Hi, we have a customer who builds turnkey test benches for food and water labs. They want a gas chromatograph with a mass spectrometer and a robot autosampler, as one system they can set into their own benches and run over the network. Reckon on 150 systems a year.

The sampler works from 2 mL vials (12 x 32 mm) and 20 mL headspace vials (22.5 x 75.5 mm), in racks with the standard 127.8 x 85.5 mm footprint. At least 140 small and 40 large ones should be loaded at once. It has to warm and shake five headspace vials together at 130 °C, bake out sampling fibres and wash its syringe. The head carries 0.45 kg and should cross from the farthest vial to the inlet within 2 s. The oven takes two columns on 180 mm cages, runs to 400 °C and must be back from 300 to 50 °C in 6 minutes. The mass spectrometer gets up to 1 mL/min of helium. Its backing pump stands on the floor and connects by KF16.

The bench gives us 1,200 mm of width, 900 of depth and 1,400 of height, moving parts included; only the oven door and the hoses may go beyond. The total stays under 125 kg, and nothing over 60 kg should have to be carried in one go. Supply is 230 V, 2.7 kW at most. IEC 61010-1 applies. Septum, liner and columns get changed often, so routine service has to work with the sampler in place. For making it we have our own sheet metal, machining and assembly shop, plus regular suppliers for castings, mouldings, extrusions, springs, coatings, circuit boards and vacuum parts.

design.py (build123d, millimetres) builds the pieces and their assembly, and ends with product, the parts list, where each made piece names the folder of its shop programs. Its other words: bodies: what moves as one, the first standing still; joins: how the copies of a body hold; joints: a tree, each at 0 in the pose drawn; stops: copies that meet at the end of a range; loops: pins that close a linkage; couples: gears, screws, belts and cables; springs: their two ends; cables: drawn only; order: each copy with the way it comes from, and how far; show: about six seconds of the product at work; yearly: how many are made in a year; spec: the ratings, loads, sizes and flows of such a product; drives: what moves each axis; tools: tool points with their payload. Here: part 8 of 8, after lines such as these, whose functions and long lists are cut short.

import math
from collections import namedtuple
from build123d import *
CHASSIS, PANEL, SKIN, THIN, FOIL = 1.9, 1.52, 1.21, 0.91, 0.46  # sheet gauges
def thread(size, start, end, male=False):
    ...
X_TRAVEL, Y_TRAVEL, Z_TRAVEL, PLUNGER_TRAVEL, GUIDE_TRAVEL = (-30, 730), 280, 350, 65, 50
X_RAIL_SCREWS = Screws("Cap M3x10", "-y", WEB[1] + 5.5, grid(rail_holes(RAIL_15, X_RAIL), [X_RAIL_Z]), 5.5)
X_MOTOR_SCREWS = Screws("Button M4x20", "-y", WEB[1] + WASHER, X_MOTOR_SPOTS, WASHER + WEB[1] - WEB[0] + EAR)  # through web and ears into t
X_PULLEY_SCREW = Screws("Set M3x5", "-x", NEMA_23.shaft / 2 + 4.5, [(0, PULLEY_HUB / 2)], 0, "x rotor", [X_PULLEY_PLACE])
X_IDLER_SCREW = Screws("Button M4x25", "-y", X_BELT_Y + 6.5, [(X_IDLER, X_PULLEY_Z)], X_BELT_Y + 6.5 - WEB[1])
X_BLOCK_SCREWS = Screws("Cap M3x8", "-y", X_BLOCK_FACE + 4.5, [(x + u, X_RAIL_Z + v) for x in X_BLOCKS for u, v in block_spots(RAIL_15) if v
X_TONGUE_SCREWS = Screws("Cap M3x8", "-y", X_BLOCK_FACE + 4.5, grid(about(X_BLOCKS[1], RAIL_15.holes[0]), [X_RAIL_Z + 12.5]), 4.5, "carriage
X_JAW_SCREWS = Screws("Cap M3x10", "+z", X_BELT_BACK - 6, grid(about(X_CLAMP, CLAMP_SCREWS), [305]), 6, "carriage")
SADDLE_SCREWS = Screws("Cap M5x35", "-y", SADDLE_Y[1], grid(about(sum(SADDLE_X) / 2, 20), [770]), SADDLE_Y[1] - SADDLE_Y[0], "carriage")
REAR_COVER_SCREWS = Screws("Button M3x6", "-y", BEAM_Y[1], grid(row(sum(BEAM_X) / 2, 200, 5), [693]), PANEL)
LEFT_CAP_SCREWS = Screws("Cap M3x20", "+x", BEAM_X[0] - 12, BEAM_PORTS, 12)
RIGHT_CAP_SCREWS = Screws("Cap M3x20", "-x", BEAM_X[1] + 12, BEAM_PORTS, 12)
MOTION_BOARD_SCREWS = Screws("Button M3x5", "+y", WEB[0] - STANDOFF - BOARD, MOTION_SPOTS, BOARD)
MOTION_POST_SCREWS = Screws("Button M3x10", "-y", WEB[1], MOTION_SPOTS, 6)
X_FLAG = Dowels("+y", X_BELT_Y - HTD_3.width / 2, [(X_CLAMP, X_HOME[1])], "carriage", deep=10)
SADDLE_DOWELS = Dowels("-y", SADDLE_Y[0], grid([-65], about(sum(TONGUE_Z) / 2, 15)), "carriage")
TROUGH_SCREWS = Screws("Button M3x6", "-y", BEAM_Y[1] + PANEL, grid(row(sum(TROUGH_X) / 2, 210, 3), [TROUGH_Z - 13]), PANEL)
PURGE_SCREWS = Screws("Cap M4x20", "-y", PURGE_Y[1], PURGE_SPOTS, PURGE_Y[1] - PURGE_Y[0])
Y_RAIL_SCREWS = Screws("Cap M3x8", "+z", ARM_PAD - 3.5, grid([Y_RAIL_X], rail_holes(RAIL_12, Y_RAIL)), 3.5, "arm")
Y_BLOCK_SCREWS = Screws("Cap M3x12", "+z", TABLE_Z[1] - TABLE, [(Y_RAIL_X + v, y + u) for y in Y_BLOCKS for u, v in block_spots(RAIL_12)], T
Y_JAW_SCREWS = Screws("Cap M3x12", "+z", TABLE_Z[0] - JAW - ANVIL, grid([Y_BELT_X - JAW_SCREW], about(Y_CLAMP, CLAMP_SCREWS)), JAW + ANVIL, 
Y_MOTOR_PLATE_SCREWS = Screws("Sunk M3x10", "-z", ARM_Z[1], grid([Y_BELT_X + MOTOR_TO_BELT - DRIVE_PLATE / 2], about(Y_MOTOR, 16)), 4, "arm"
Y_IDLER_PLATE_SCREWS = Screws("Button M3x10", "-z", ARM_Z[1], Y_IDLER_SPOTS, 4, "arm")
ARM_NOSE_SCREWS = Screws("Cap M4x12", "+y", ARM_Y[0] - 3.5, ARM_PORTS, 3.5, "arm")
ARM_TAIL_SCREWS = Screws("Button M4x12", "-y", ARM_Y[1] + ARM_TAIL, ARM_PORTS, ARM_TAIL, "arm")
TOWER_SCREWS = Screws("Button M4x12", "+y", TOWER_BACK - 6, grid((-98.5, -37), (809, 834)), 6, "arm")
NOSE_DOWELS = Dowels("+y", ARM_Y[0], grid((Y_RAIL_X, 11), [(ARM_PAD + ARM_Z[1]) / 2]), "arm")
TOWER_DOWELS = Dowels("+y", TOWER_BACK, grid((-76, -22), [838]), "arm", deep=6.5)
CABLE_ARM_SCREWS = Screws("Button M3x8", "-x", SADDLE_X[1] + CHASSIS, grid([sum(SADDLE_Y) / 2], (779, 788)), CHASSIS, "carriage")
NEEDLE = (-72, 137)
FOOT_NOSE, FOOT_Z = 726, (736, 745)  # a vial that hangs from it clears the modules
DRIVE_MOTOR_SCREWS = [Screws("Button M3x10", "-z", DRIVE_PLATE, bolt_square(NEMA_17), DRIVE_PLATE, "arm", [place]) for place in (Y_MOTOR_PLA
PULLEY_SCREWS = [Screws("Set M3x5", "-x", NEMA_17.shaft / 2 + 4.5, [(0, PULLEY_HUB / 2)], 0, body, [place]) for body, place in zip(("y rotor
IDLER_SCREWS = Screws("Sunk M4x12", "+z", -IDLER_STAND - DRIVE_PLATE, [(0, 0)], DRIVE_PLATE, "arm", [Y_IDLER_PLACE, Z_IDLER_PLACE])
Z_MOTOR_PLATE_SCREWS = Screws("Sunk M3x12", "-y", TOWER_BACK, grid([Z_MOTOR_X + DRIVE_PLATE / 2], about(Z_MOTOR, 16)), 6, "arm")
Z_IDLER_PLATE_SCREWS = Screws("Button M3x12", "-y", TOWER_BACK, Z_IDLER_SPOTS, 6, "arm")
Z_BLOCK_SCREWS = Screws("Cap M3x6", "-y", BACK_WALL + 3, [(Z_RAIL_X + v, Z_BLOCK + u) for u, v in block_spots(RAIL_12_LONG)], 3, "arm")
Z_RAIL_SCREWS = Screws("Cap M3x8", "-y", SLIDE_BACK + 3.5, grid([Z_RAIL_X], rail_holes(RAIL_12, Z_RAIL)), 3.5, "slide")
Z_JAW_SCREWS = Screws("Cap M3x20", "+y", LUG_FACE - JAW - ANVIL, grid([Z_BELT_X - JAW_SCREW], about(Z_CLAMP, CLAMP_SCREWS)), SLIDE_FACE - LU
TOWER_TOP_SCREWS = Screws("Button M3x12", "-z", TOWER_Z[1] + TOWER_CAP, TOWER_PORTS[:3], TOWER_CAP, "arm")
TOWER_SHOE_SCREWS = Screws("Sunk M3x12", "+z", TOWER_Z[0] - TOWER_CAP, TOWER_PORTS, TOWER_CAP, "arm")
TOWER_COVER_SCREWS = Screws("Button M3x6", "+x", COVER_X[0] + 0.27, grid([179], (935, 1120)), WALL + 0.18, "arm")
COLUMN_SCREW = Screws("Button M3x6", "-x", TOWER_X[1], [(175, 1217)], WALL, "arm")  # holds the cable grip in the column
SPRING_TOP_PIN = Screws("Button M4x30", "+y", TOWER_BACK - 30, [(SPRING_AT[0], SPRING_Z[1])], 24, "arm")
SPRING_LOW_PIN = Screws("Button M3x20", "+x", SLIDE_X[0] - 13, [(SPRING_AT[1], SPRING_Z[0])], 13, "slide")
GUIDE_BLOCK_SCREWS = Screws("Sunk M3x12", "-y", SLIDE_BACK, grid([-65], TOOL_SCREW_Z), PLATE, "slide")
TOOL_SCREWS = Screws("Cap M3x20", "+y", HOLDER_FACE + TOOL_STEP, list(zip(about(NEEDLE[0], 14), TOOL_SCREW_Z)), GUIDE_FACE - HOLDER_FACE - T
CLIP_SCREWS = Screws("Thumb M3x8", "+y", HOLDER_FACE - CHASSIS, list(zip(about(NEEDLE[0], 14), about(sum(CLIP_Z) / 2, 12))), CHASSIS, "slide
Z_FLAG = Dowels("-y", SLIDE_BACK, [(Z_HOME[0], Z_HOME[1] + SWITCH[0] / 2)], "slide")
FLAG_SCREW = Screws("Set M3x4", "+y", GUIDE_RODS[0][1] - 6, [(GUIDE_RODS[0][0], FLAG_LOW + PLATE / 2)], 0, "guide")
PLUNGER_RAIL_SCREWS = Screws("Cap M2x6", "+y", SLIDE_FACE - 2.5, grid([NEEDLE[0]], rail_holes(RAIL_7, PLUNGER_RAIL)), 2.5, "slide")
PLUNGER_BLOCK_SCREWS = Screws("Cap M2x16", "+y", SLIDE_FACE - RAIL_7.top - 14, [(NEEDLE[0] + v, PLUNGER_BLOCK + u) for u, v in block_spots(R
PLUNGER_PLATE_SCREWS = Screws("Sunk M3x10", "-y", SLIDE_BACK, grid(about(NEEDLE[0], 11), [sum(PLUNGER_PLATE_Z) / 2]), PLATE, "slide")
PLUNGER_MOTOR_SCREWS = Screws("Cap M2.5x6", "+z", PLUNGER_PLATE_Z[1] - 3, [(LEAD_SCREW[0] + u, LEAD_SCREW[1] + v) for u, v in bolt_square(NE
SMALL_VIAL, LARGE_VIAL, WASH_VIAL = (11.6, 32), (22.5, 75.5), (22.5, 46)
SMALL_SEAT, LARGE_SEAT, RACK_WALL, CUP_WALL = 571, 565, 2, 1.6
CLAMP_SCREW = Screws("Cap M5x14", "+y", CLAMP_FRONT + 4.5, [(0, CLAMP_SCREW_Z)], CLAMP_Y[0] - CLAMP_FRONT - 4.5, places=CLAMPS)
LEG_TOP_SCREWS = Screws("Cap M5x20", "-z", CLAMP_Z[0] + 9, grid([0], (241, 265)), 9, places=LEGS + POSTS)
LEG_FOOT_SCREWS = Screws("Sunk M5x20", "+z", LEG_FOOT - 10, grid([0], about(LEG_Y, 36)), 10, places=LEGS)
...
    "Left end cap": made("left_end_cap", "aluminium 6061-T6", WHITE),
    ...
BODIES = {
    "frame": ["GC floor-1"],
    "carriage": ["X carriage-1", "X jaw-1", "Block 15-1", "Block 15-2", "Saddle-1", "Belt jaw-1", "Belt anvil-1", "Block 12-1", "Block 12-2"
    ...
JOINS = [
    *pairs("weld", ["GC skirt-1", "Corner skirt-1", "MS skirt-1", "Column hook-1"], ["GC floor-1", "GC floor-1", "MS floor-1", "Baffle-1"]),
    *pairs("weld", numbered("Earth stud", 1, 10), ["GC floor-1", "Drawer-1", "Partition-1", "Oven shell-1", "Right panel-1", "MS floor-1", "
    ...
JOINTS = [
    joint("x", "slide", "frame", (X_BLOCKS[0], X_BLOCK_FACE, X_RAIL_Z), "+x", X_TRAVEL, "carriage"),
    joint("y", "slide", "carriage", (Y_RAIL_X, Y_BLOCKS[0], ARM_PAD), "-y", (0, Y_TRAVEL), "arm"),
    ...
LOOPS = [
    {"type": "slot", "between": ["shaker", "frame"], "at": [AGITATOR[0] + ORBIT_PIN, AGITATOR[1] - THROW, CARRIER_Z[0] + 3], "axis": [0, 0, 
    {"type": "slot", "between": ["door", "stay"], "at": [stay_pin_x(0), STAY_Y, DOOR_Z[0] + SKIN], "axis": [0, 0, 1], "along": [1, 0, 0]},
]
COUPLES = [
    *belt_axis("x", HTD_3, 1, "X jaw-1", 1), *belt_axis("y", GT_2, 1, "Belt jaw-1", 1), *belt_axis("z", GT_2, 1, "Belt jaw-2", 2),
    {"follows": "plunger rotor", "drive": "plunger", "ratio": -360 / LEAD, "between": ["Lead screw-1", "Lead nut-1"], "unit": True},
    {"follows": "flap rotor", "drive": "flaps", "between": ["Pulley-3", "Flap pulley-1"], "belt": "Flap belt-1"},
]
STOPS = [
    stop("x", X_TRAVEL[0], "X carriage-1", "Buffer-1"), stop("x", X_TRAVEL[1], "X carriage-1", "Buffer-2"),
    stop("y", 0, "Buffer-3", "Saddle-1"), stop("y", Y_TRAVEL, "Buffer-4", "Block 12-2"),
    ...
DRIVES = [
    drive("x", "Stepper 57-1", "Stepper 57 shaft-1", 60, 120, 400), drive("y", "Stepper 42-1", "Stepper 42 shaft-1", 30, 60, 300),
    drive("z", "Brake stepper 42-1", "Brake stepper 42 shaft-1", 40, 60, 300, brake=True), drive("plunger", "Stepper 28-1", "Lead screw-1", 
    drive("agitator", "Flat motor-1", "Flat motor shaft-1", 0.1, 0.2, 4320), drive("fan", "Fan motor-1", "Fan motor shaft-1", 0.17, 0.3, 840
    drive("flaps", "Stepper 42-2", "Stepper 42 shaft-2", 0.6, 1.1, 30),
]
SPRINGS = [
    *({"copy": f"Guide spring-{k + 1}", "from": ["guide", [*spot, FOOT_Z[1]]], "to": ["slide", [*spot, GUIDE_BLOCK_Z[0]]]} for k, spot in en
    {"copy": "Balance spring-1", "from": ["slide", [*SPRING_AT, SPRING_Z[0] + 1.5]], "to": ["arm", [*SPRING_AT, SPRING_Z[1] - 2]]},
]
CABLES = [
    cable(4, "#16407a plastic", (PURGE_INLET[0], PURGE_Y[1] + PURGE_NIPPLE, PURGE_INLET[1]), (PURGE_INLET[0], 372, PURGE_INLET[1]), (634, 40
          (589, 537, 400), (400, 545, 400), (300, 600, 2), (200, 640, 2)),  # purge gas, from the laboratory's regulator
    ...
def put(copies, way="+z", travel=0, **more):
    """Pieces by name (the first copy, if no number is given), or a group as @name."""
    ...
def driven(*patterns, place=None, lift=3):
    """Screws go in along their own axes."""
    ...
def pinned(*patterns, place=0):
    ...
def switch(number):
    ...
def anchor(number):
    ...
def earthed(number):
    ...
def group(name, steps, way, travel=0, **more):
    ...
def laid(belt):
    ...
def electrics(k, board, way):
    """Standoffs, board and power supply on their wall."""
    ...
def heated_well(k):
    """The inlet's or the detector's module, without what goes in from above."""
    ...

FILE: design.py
def gas_module(k):
    n, outlet = k + 1, ("Frit fitting-1", "Tube fitting-5", "Frit fitting-2", "Frit fitting-3")[k]
    return group(f"gas {n}", [*put(f"Gas block-{n}"), *put([f"Gas valve-{n}", f"Pressure sensor-{n}"]), *put(f"Tube fitting-{n}", "+x"), *put(outlet, "-x")], "+z")


def belt_drive(k, stepper, way, motor_way):
    """The Y or Z motor with plate and pulley, and the idler on its plate."""
    motor = [*put(f"Motor plate-{k + 1}"), *put([stepper, f"{stepper} shaft"], motor_way[0]), *driven(DRIVE_MOTOR_SCREWS[k]), *put(f"Pulley-{k + 1}", motor_way[1]), *driven(PULLEY_SCREWS[k])]
    idler = [*put(f"Idler plate-{k + 1}"), *put([f"Idler-{k + 1}", f"Idler sleeve-{k + 1}"], "-x"), *driven(IDLER_SCREWS, place=k)]
    return [*group(f"motor {k + 1}", motor, way[0]), *group(f"idler {k + 1}", idler, way[1])]


def clamped(k):
    return [*put(f"Clamp jaw-{k + 1}", [(0, -4.5, 0), (0, 0, -8), (0, -30, 0), (0, 0, 300)]), *driven(CLAMP_SCREW, place=k)]


def hanger(name, k, side):
    """It is dowelled and screwed to its clamp, and comes to its module from the side."""
    way, screws, dowels = (("-x", LEFT_HANGER_SCREWS, LEFT_HANGER_DOWELS), ("+x", RIGHT_HANGER_SCREWS, RIGHT_HANGER_DOWELS))[side]
    return group(f"hanger {2 * k + side + 1}", [*put(f"Clamp-{5 + 3 * side + k}"), *pinned(dowels, place=k), *put(name, way), *driven(screws, place=k)], way)


def tray(k):
    return [*put(f"Tray holder-{k + 1}"), *pinned(*TRAY_DOWELS, TEACH_PINS, place=k), *put(numbered("Rack catch", 4 * k + 1, 4 * k + 4)), *driven(RACK_CATCH_SCREWS, place=k),
            *hanger(f"Tray hanger-{2 * k + 1}", k + 1, 0), *hanger(f"Tray hanger-{2 * k + 2}", k + 1, 1), *driven(*TRAY_SCREWS, place=k)]


def hung(name, steps, clamps):
    """A module is hooked on the dovetail from below, and its jaws are drawn up."""
    return [*group(name, steps, [(0, 4, 0), (0, 0, -7), (0, -500, 0)]), *(step for k in clamps for step in clamped(k))]


OUT_OF_FASCIA, OUT_OF_PANE = ([list(Plane(place).z_dir * 200)] for place in (FASCIA, PANE))
INTO_FASCIA = [[-c for c in OUT_OF_FASCIA[0]]]
OVEN_STEPS = [
    *put("Oven shell"), *earthed(4), *group("muffle", [*put("Insulation"), *put(numbered("Spacer tube", 1, 6), "+y")], "-y"),
    *group("liner", [*put("Liner wrap"), *put("Liner side-1", "-x"), *put("Liner side-2", "+x")], "-y"),
    *put(["Oven heater", *numbered("Baffle post", 1, 2)], "-y"), *driven(HEATER_SCREWS, BAFFLE_POST_SCREWS[0]), *put(["Oven sensor", "Oven cutout"], "+y"), *put("Motor bracket", "+y"), *driven(MOTOR_BRACKET_SCREWS),
    *put(["Fan motor", "Fan motor shaft"], "+y"), *driven(FAN_MOTOR_SCREWS),
    *group("fan wheel", [*put("Fan hub"), *put("Fan wheel", "+y"), *driven(FAN_WHEEL_SCREWS)], "-y"), *driven(FAN_HUB_SCREW),
    *group("baffle", [*put("Baffle"), *put("Column hook", "-y")], "-y"), *driven(BAFFLE_SCREWS, BAFFLE_POST_SCREWS[1]),
    *group("flap set", [*put("Flap shaft"), *put([*numbered("Flap", 1, 2), "Intake flap"], "-y"), *driven(FLAP_SCREWS), *group("flap bearer", [*put("Flap bearer"), *put("Flanged bush-1", "+x")], "-x"),
                        *group("flap drive", [*put("Flap drive bracket"), *put("Flanged bush-2", "-x"), *put(["Stepper 42-2", "Stepper 42 shaft-2"], "-x"), *driven(FLAP_MOTOR_SCREWS)], "+x"),
                        *put("Pulley-3", "+x"), *put("Flap pulley", "+x"), *driven(*FLAP_PULLEY_SCREWS), *laid("Flap belt")], [(0, 8, 0), (0, 0, -300)]),
    *driven(FLAP_LEFT_SCREWS, FLAP_RIGHT_SCREWS), *put("Front frame", "-y"), *driven(SHELL_SCREWS), *put(["Door catch", "Door switch"], "-y"), *driven(CATCH_SCREWS, SWITCH_SCREWS),
    *put("Earth tag-11", "-y"), *driven(FRAME_EARTH_SCREW),
]
DOOR_STEPS = [*put("Door inner"), *put("Small clinch nut-5", "-y"), *put("Door pad", "+y"), *put(numbered("Retainer", 1, 4), "+y"), *driven(RETAINER_SCREWS), *put("Door skin", "-y"), *driven(*DOOR_SCREWS), *put("Door pivot-1", "-z"), *put("Door pivot-2"),
              *put("Earth tag-12", "+y"), *driven(DOOR_EARTH_SCREW), *group("stay", [*put("Stay"), *put(["Stay pin", "Stay bush"])], "-z")]
DRAWER_STEPS = [
    *put("Drawer"), *earthed(2), *electrics(0, "Control board", "+x"), *put(["Mains inlet-1", "Network port-1", "Supply outlet", *numbered("Link socket", 2, 3), "Fuse holder"], "+y"), *driven(MAINS_SCREWS, NETWORK_SCREWS, place=0),
    *put(numbered("Panel nut", 5, 8), "-y")]
CONSOLE_STEPS = [
    *put("Console"), *group("fascia", [*put("Fascia"), *put(numbered("Key", 1, 3), INTO_FASCIA), *put("Emergency button", OUT_OF_FASCIA), *put("Button nut", INTO_FASCIA), *put("Touchscreen", INTO_FASCIA), *driven(SCREEN_SCREWS)], OUT_OF_FASCIA), *driven(FASCIA_SCREWS)]
GC_STEPS = [
    *put("GC floor"), *put(["GC skirt", "Corner skirt"], "-y"), *earthed(1), *put(numbered("Rubber foot", 1, 4), "-z"), *driven(GC_FOOT_SCREWS),
    *group("partition", [*put("Partition"), *earthed(3), *put(["Cable bushing-1", "Cable bushing-4", "Door pivot-3", "Door pivot-4", "Relay"], "+x"), *driven(RELAY_SCREWS, DRAWER_GUIDE_SCREWS)], "+z"),
    *driven(PARTITION_FLOOR_SCREWS),
    *group("oven", OVEN_STEPS, "+z"), *driven(FRAME_RIGHT_SCREWS), *group("left panel", [*put("Left panel"), *earthed(9)], "-x"), *driven(LEFT_FLOOR_SCREWS, FRAME_LEFT_SCREWS),
    *(step for k in (1, 2) for step in group(f"duct {k}", [*put(f"Duct-{k}"), *put(f"Duct wall-{k}", "+x")], "+y")), *driven(DUCT_SCREWS), *put("Duct shield", "+y"),
    *group("GC rear", [*put("GC rear panel"), *put(["Cooling fan-1", *numbered("Small clinch nut", 1, 4)], "-y"), *driven(FAN_SCREWS, place=0), *put(numbered("Bulkhead union", 1, 5), "+y"), *put(numbered("Panel nut", 9, 13), "-y")], "+y"),
    *driven(REAR_FLOOR_SCREWS, REAR_LEFT_SCREWS),
    *group("deck", [*put("Deck"), *earthed(10)], [(0, 0, 4), (0, -30, 0), (0, 0, 300)]), *driven(DECK_LEFT_SCREWS, DECK_RIGHT_SCREWS), *put(numbered("Cable bushing", 2, 3), "+x"),
    *group("inlet", [*heated_well(0), *put("Liner seal"), *put("Inlet liner"), *put("Septum"), *put("Septum nut")], "+z"),
    *group("detector", [*heated_well(1), *put("Jet seal"), *put("Collector")], "+z"), *driven(MODULE_SCREWS),
    *put(numbered("Column", 1, 2), [(0, 0, 12), (0, -300, 0)]), *group("door", DOOR_STEPS, "-y"), *driven(*PIVOT_SCREWS, STAY_SCREW),
    *(step for k in range(4) for step in gas_module(k)), *driven(GAS_BLOCK_SCREWS), *put("Vent trap"), *driven(TRAP_SCREWS),
    *group("console", CONSOLE_STEPS, "-y"), *driven(CONSOLE_FLOOR_SCREW, CONSOLE_SIDE_SCREWS),
    *group("right panel", [*put("Right panel"), *earthed(5), *put(numbered("Clinch nut", 1, 3), "-x", 30)], "+x"), *driven(RIGHT_FLOOR_SCREWS, RIGHT_REAR_SCREWS, RIGHT_TOP_SCREWS),
    *put("Foot rail"), *driven(FOOT_RAIL_SCREWS), *put("Inlet cover"), *put("Cover knob"), *put("Black strip"), *driven(STRIP_SCREWS), *put(numbered("Cover post", 1, 2)), *put("Rear cover"), *driven(REAR_COVER_TOP_SCREWS),
    *put("Inlet hatch"), *driven(INLET_HATCH_SCREWS),
    *group("drawer", DRAWER_STEPS, "+y"), *driven(DRAWER_SCREWS),
]
SOURCE_STEPS = [
    *put("Source block"), *put("Repeller bush-1", "+y"), *put("Repeller", "+y"), *put("Repeller bush-2", "-y"), *put("Repeller nut", "-y"),
    *(step for k in range(1, 6) for name in ("Lens spacer", "Lens") for step in put(f"{name}-{k}", "+y")), *put("Lens spacer-6", "+y"), *driven(LENS_SCREWS),
    *put("Source heater", "-y"), *driven(SOURCE_HEATER_SCREWS),
    *put("Filament-1"), *put("Filament-2", "-z"), *driven(FILAMENT_SCREWS), *put([*numbered("Source pin", 1, 2), *numbered("Source spacer", 1, 2)], "-x"),
    *put("Magnet yoke", "-x"), *driven(SOURCE_SCREWS), *put(numbered("Source magnet", 1, 2), "+x")]
QUADRUPOLE_STEPS = [
    *put("Rod ring-1"), *put(numbered("Quadrupole rod", 1, 4), "+y"), *put(numbered("Prefilter rod", 1, 4), "-y"),
    *(step for k, place in enumerate(POLES) for name in ("Coupling capacitor", "Bleed resistor") for step in put(f"{name}-{k + 1}", [Plane(place).z_dir * 20])), *driven(*ROD_SCREWS[:2]),
    *put("Cradle-1", "+y"), *put("Rod ring-2", "+y"), *driven(ROD_SCREWS[2]), *put("Cradle-2", "+y"), *driven(RING_SCREWS)]
ANALYSER_STEPS = [
    *put("Chamber"), *pinned(CRADLE_DOWELS, YOKE_DOWELS), *pinned(CRADLE_DOWELS, place=1), *put([*numbered("Pin seal", 1, 2), "Centring ring"], "-z"), *put(["Turbo pump", "RF generator"], "-z"), *driven(TURBO_SCREWS, RF_SCREWS, lift=200),
    *put(numbered("Chamber stand", 1, 2), "-z"), *driven(STAND_TOP_SCREWS, lift=300),
    *put(["Stand brace", "Transfer seal"], "+x"), *driven(BRACE_SCREWS),
    *put(numbered("Earth tag", 13, 14)), *driven(BLEED_EARTH_SCREWS),
    *group("ion source", SOURCE_STEPS, "+z"), *driven(YOKE_SCREWS), *group("quadrupole", QUADRUPOLE_STEPS, "+z"), *driven(CRADLE_SCREWS), *put("Multiplier"), *driven(MULTIPLIER_SCREWS),
    *put(["Ion gauge", "Vacuum valve", "Calibrant valve", "Feedthrough", *numbered("Coaxial feedthrough", 1, 2)], "-x"),  # the analyser is wired now, from above
    *put("Lid seal"), *put("Chamber lid"), *driven(LID_SCREWS), *put("Source supply"), *driven(SOURCE_SUPPLY_SCREWS),
    *group("transfer line", [*put("Transfer sleeve"), *put("Transfer tube", "+x")], "+x"), *driven(TRANSFER_SCREWS)]

MS_STEPS = [
    *put("MS floor"), *put("MS skirt", "-y"), *earthed(6), *put(numbered("Rubber foot", 5, 8), "-z"), *driven(MS_FOOT_SCREWS),
    *group("analyser", ANALYSER_STEPS, "+z"), *driven(STAND_FLOOR_SCREWS),
    *group("card wall", [*put("Card wall"), *put(numbered("Cable bushing", 5, 7), "-x"), *electrics(1, "MS board", "-x")], "+z"), *driven(CARD_WALL_SCREWS),
    *group("MS front", [*put("Bulkhead"), *put(["Cooling fan-2", "Small bushing-3"], "+y"), *driven(FAN_SCREWS, place=1),
                        *group("grille", [*put("Grille"), *put("Corner post-1", "-x"), *put("Corner post-2", "+x"), *driven(GRILLE_SCREWS)], "-y"), *driven(POST_SCREWS),
                        *group("bezel", [*put("Bezel"), *put("Pane", OUT_OF_PANE), *put(numbered("Status lamp", 2, 4), OUT_OF_PANE)], "-y"), *driven(BEZEL_SCREWS)], "-y"), *driven(BULKHEAD_FLOOR_SCREWS),
    *group("MS rear", [*put("MS rear panel"), *earthed(7), *put("Cooling fan-3", "-y"), *driven(FAN_SCREWS, place=2), *put(["Mains inlet-2", "Network port-2"], "+y"), *driven(MAINS_SCREWS, NETWORK_SCREWS, place=1),
                       *put("Link socket-4", "+y"), *put("Panel nut-14", "-y")], "+y"), *driven(MS_REAR_FLOOR_SCREWS),
    *put("MS side panel", "+x"), *driven(MS_SIDE_SCREWS), *group("hood", [*put("Hood"), *earthed(8)], "-x"), *driven(HOOD_SCREWS)]
SLIDE_STEPS = [
    *put("Slide"), *pinned(Z_FLAG), *driven(SPRING_LOW_PIN), *put("Plunger rail", "-y"), *driven(PLUNGER_RAIL_SCREWS), *put("Block 7"),
    *group("plunger carriage", [*put("Plunger carriage"), *put("Lead nut")], "-y"), *driven(PLUNGER_BLOCK_SCREWS),
    *group("plunger motor", [*put("Plunger motor plate"), *put(["Stepper 28", "Lead screw"]), *driven(PLUNGER_MOTOR_SCREWS)], "+z"), *driven(PLUNGER_PLATE_SCREWS),
    *group("guide block", [*put("Guide block"), *put(numbered("Guide bush", 1, 2), "-z"), *put(numbered("Guide bush", 3, 4)), *switch(4)], "-y"), *driven(GUIDE_BLOCK_SCREWS),
    *group("guide foot", [*put("Guide foot"), *put("Vial magnet", "-z"), *put(numbered("Guide rod", 1, 2)), *put(numbered("Guide spring", 1, 2))], "-z"), *put(numbered("E clip", 1, 2), "-y"),
    *put("Guide flag", "+z", 30), *driven(FLAG_SCREW),
    *put("Syringe holder", "-y"), *driven(TOOL_SCREWS), *put(["Syringe", "Syringe plunger"], "-y"), *put("Syringe clip", "-y"), *driven(CLIP_SCREWS),
    *put("Tool socket", "-y"), *anchor(5), *put(["Z rail", "Stud buffer"], "+y"), *driven(Z_RAIL_SCREWS)]
TOWER_STEPS = [
    *put("Tower"), *put("Cable grip"), *driven(COLUMN_SCREW), *switch(3), *group("slide", [*SLIDE_STEPS, *put("Long block 12", "-z")], "-y"), *driven(Z_BLOCK_SCREWS),
    *belt_drive(1, "Brake stepper 42", ("+z", "-y"), ("-x", "+x")), *driven(Z_MOTOR_PLATE_SCREWS, Z_IDLER_PLATE_SCREWS), *put("Small buffer", "-y"), *laid("Z belt"),
    *put("Belt lug", "-y"), *put("Belt jaw-2", [(-8, 0, 0), (0, -200, 0)]), *put("Belt anvil-2", "-y"), *driven(Z_JAW_SCREWS, SPRING_TOP_PIN), *put("Balance spring", "-x"),
    *put("Tower cap"), *put("Tower shoe", "-z"), *driven(TOWER_TOP_SCREWS, TOWER_SHOE_SCREWS)]
ARM_STEPS = [
    *put("Arm"), *pinned(NOSE_DOWELS), *switch(2), *anchor(4), *put("Y rail", "-z"), *driven(Y_RAIL_SCREWS), *put("Block 12-2", "-y"), *put("Block 12-1", "-y"),
    *belt_drive(0, "Stepper 42", ("+y", "-z"), ("+x", "-x")), *driven(Y_MOTOR_PLATE_SCREWS, Y_IDLER_PLATE_SCREWS),
    *put("Saddle", "-z"), *driven(Y_BLOCK_SCREWS), *put("Belt jaw-1", "-z"), *laid("Y belt"), *put("Belt anvil-1", "-z"), *driven(Y_JAW_SCREWS),
    *group("cable arm", [*put("Cable arm"), *put("Cable bushing-9"), *anchor(2), *anchor(3)], [(12, 0, 0), (0, 0, -300)]), *driven(CABLE_ARM_SCREWS),
    *group("arm tail", [*put("Arm tail"), *put("Buffer-4", "-y")], "+y"), *group("arm nose", [*put("Arm nose"), *pinned(TOWER_DOWELS), *put("Buffer-3", "+y")], "-y"), *driven(ARM_TAIL_SCREWS, ARM_NOSE_SCREWS)]
BEAM_STEPS = [
    *put("Beam"), *group("motion board", [*put("Motion board"), *put(numbered("Standoff", 1, 8), "+y"), *driven(MOTION_BOARD_SCREWS)], "-x"), *driven(MOTION_POST_SCREWS), *switch(1),
    *put(numbered("Small bushing", 4, 7), "+y"),
    *group("X motor", [*put(["Stepper 57", "Stepper 57 shaft"]), *put("Nut plate", "-y")], "+x"),
    *put(numbered("Large washer", 1, 4), "+y"), *driven(X_MOTOR_SCREWS), *put("X pulley", "+y"), *driven(X_PULLEY_SCREW), *put(["X idler", "X idler sleeve"], "+y"), *driven(X_IDLER_SCREW),
    *put("X rail", "+y"), *driven(X_RAIL_SCREWS), *put("Block 15-2", "-x"), *put("Block 15-1", "-x"), *laid("X belt"),
    *group("X carriage", [*put("X carriage"), *pinned(X_FLAG, SADDLE_DOWELS)], "+y"), *driven(X_BLOCK_SCREWS, X_TONGUE_SCREWS), *put("X jaw", [(0, 0, -4), (0, 200, 0)]), *driven(X_JAW_SCREWS),
    *group("beam cover", [*put("Beam cover"), *put(numbered("Small clinch nut", 6, 7), "-y"),
                          *put(["Supply inlet", "Link socket-1", "Panel socket", "Conditioner socket", "Cable bushing-8", "Chain trough", "Purge manifold"], "+y"),
                          *put(numbered("Panel nut", 1, 4), "-y"), *put(numbered("Tube fitting", 6, 7), "-z"), *driven(TROUGH_SCREWS, PURGE_SCREWS), *anchor(1)], "+y"), *driven(REAR_COVER_SCREWS),
    *group("left cap", [*put("Left end cap"), *put("Buffer-1", "+x")], "-x"), *group("right cap", [*put("Right end cap"), *put("Buffer-2", "-x"), *put("Status lamp-1", "-y")], "+x"), *driven(LEFT_CAP_SCREWS, RIGHT_CAP_SCREWS)]
AGITATOR_STEPS = [
    *put("Agitator base"), *put("Orbit pin"), *put(["Flat motor", "Flat motor shaft"], "-z"), *driven(AGITATOR_MOTOR_SCREWS),
    *put(["Bearing inner ring-3", "Bearing outer ring-3"]), *put(["Bearing inner ring-4", "Bearing outer ring-4"]), *switch(5), *put("Eccentric"),
    *group("shaker", [*put("Shaker carrier"), *put(["Bearing inner ring-2", "Bearing outer ring-2"], "-z"), *put(["Bearing inner ring-1", "Bearing outer ring-1"], "-z"), *put("Vial block"), *driven(VIAL_BLOCK_SCREWS),
                      *put(["Cartridge heater-1", "Agitator cutout", "Sensor probe-1"]), *driven(VIAL_CARTRIDGE_SCREWS), *put("Agitator jacket"), *driven(JACKET_SCREWS), *put("Lead bushing", "+y")], "+z"),
    *hanger("Agitator hanger-1", 0, 0), *driven(AGITATOR_SCREWS[0]), *group("lid", [*put("Agitator lid"), *put("Lid pin-1", "-x"), *put("Lid pin-2", "+x"), *put("Lid knob")], "+x"),
    *put("Lid bridge", "+x"), *hanger("Agitator hanger-2", 0, 1), *driven(AGITATOR_SCREWS[1], *BRIDGE_SCREWS)]
CONDITIONER_STEPS = [
    *put("Conditioner post"), *put("Conditioner case", "-y"), *driven(CONDITIONER_SCREWS), *put("Purge valve", "-y"), *put("Small bushing-1", [(0, -10, 0), (0, 0, 200)]), *put("Small bushing-2", "+y"),
    *put("Conditioner bottom", "-z"), *put("Long pillar"),
    *group("conditioner block", [*put("Conditioner block"), *put(["Cartridge heater-2", "Sensor probe-2"]), *driven(CONDITIONER_CARTRIDGE_SCREWS)], "+z"), *driven(CONDITIONER_LOW_SCREW),
    *put("Fibre hood"), *put("Short pillar"), *group("conditioner top", [*put("Conditioner top"), *put("Conditioner port"), *put("Port nut", "-z")], "+z"), *driven(CONDITIONER_TOP_SCREW, CONDITIONER_LID_SCREWS),
    *put("Clamp-3"), *driven(LEG_TOP_SCREWS, place=2)]
WASH_STEPS = [*put("Wash post"), *put("Wash arm", "-y"), *driven(WASH_SCREWS), *put("Clamp-4"), *driven(LEG_TOP_SCREWS, place=3)]
ORDER = [
    *GC_STEPS, *group("MS", MS_STEPS, "-x"), *put("Side bar", "+x"), *driven(SIDE_BAR_SCREWS),
    *group("left leg", [*put("Left foot"), *put("Leg-1"), *put("Clamp-1"), *driven(LEG_FOOT_SCREWS, LEG_TOP_SCREWS, place=0)], "+z"), *driven(LEFT_FOOT_SCREWS),
    *group("right leg", [*put("Leg shelf"), *put("Leg-2"), *put("Clamp-2"), *driven(LEG_FOOT_SCREWS, LEG_TOP_SCREWS, place=1)], "+z"), *driven(LEG_SHELF_SCREWS),
    *group("beam", BEAM_STEPS, [(0, -5, 0), (0, 0, 300)]), *clamped(0), *clamped(1),
    *hung("agitator", AGITATOR_STEPS, (4, 7)), *hung("conditioner", CONDITIONER_STEPS, [2]), *hung("wash station", WASH_STEPS, [3]), *hung("small tray", tray(0), (5, 8)), *hung("large tray", tray(1), (6, 9)),
    *group("cross arm", ARM_STEPS, [(0, 8, 0), (0, 0, 600)]), *driven(SADDLE_SCREWS), *group("tower", TOWER_STEPS, "-y"), *driven(TOWER_SCREWS), *put("Tower cover", "-y"), *driven(TOWER_COVER_SCREWS),
    *group("top cover", [*put("Top cover"), *put("Detector hatch")], [(0, 0, 1), (0, -480, 0)]), *driven(TOP_COVER_SCREWS),  # it goes on, and comes off, with the sampler in place
    *(step for k in (1, 2, 3) for step in put([f"Small rack-{k}", f"Large rack-{k}"])),
    *put([*numbered("Amber vial", 1, 3), *numbered("Clear vial", 1, 7), *numbered("Headspace vial", 1, 6), "Wash vial"]), *put([*numbered("Blue cap", 1, 10), *numbered("Steel cap", 1, 6), "Black cap"]),
]


# ---------------------------------------------------------------- one injection
def over(x, y):
    return {"x": x - NEEDLE[0], "y": NEEDLE[1] - y}


def dip(top, depth):
    """The guide's foot comes down on a cap, and the needle goes on through its septum."""
    touch = FOOT_NOSE - top
    return [{"move": {"z": touch}, "seconds": 0.6}, {"move": {"z": touch + depth, "guide": depth}, "seconds": 0.3}], [{"move": {"z": touch, "guide": 0}, "seconds": 0.2}, {"move": {"z": 0}, "seconds": 0.5}]


SAMPLE = small_place(*AMBER_SEATS[0]).position
INTO_VIAL, OUT_OF_VIAL = dip(SMALL_SEAT + SMALL_VIAL[1], 32)
INTO_INLET, OUT_OF_INLET = dip(DECK_TOP + PANEL + NUT_SEAT + 11, GUIDE_TRAVEL)
SHOW = [
    {"move": {**over(SAMPLE.X, SAMPLE.Y), "agitator": 1440}, "seconds": 1.5}, *INTO_VIAL, {"move": {"plunger": 55}, "seconds": 0.6}, *OUT_OF_VIAL,
    {"move": over(*INLET), "seconds": 1.1}, *INTO_INLET, {"move": {"plunger": 0}, "seconds": 0.3}, *OUT_OF_INLET]

for name, planned in {"Well body": [thread(WELL, (0, 0, WELL_THREAD[0]), (0, 0, WELL_THREAD[1]), True), thread(16, (0, 0, NUT_SEAT), (0, 0, WELL_TOP), True), thread(STEM, (0, 0, STEM_END), (0, 0, STEM_END + 10), True)],
                      "Septum nut": [thread(16, (0, 0, 0), (0, 0, 5))], "Conditioner port": [thread(6, (0, 0, -12), (0, 0, -2), True)],
                      "Repeller": [thread(3, (0, 0, 0), (0, 0, 6), True)]}.items():
    PIECES[name]["threads"] = planned

product = {
    "name": "Gas chromatograph and mass spectrometer with rail sampler", "yearly": 150, "pieces": PIECES, "bodies": BODIES, "joins": JOINS, "joints": JOINTS, "stops": STOPS, "couples": COUPLES, "loops": LOOPS,
    "springs": SPRINGS, "drives": DRIVES, "tools": [{"on": "Guide foot-1", "at": [*NEEDLE, FOOT_NOSE], "payload_kg": 0.45}], "cables": CABLES, "order": ORDER, "show": SHOW,
    "spec": {"grams": 100000, "volts": 230, "watts": 2700,
             "hot": {"Oven heater-1": 450, "Source heater-1": 300, "Cartridge heater-1": 150, "Cartridge heater-2": 350, "Cartridge heater-3": 400, "Cartridge heater-4": 400,
                     "Transfer tube-1": 300}},
}
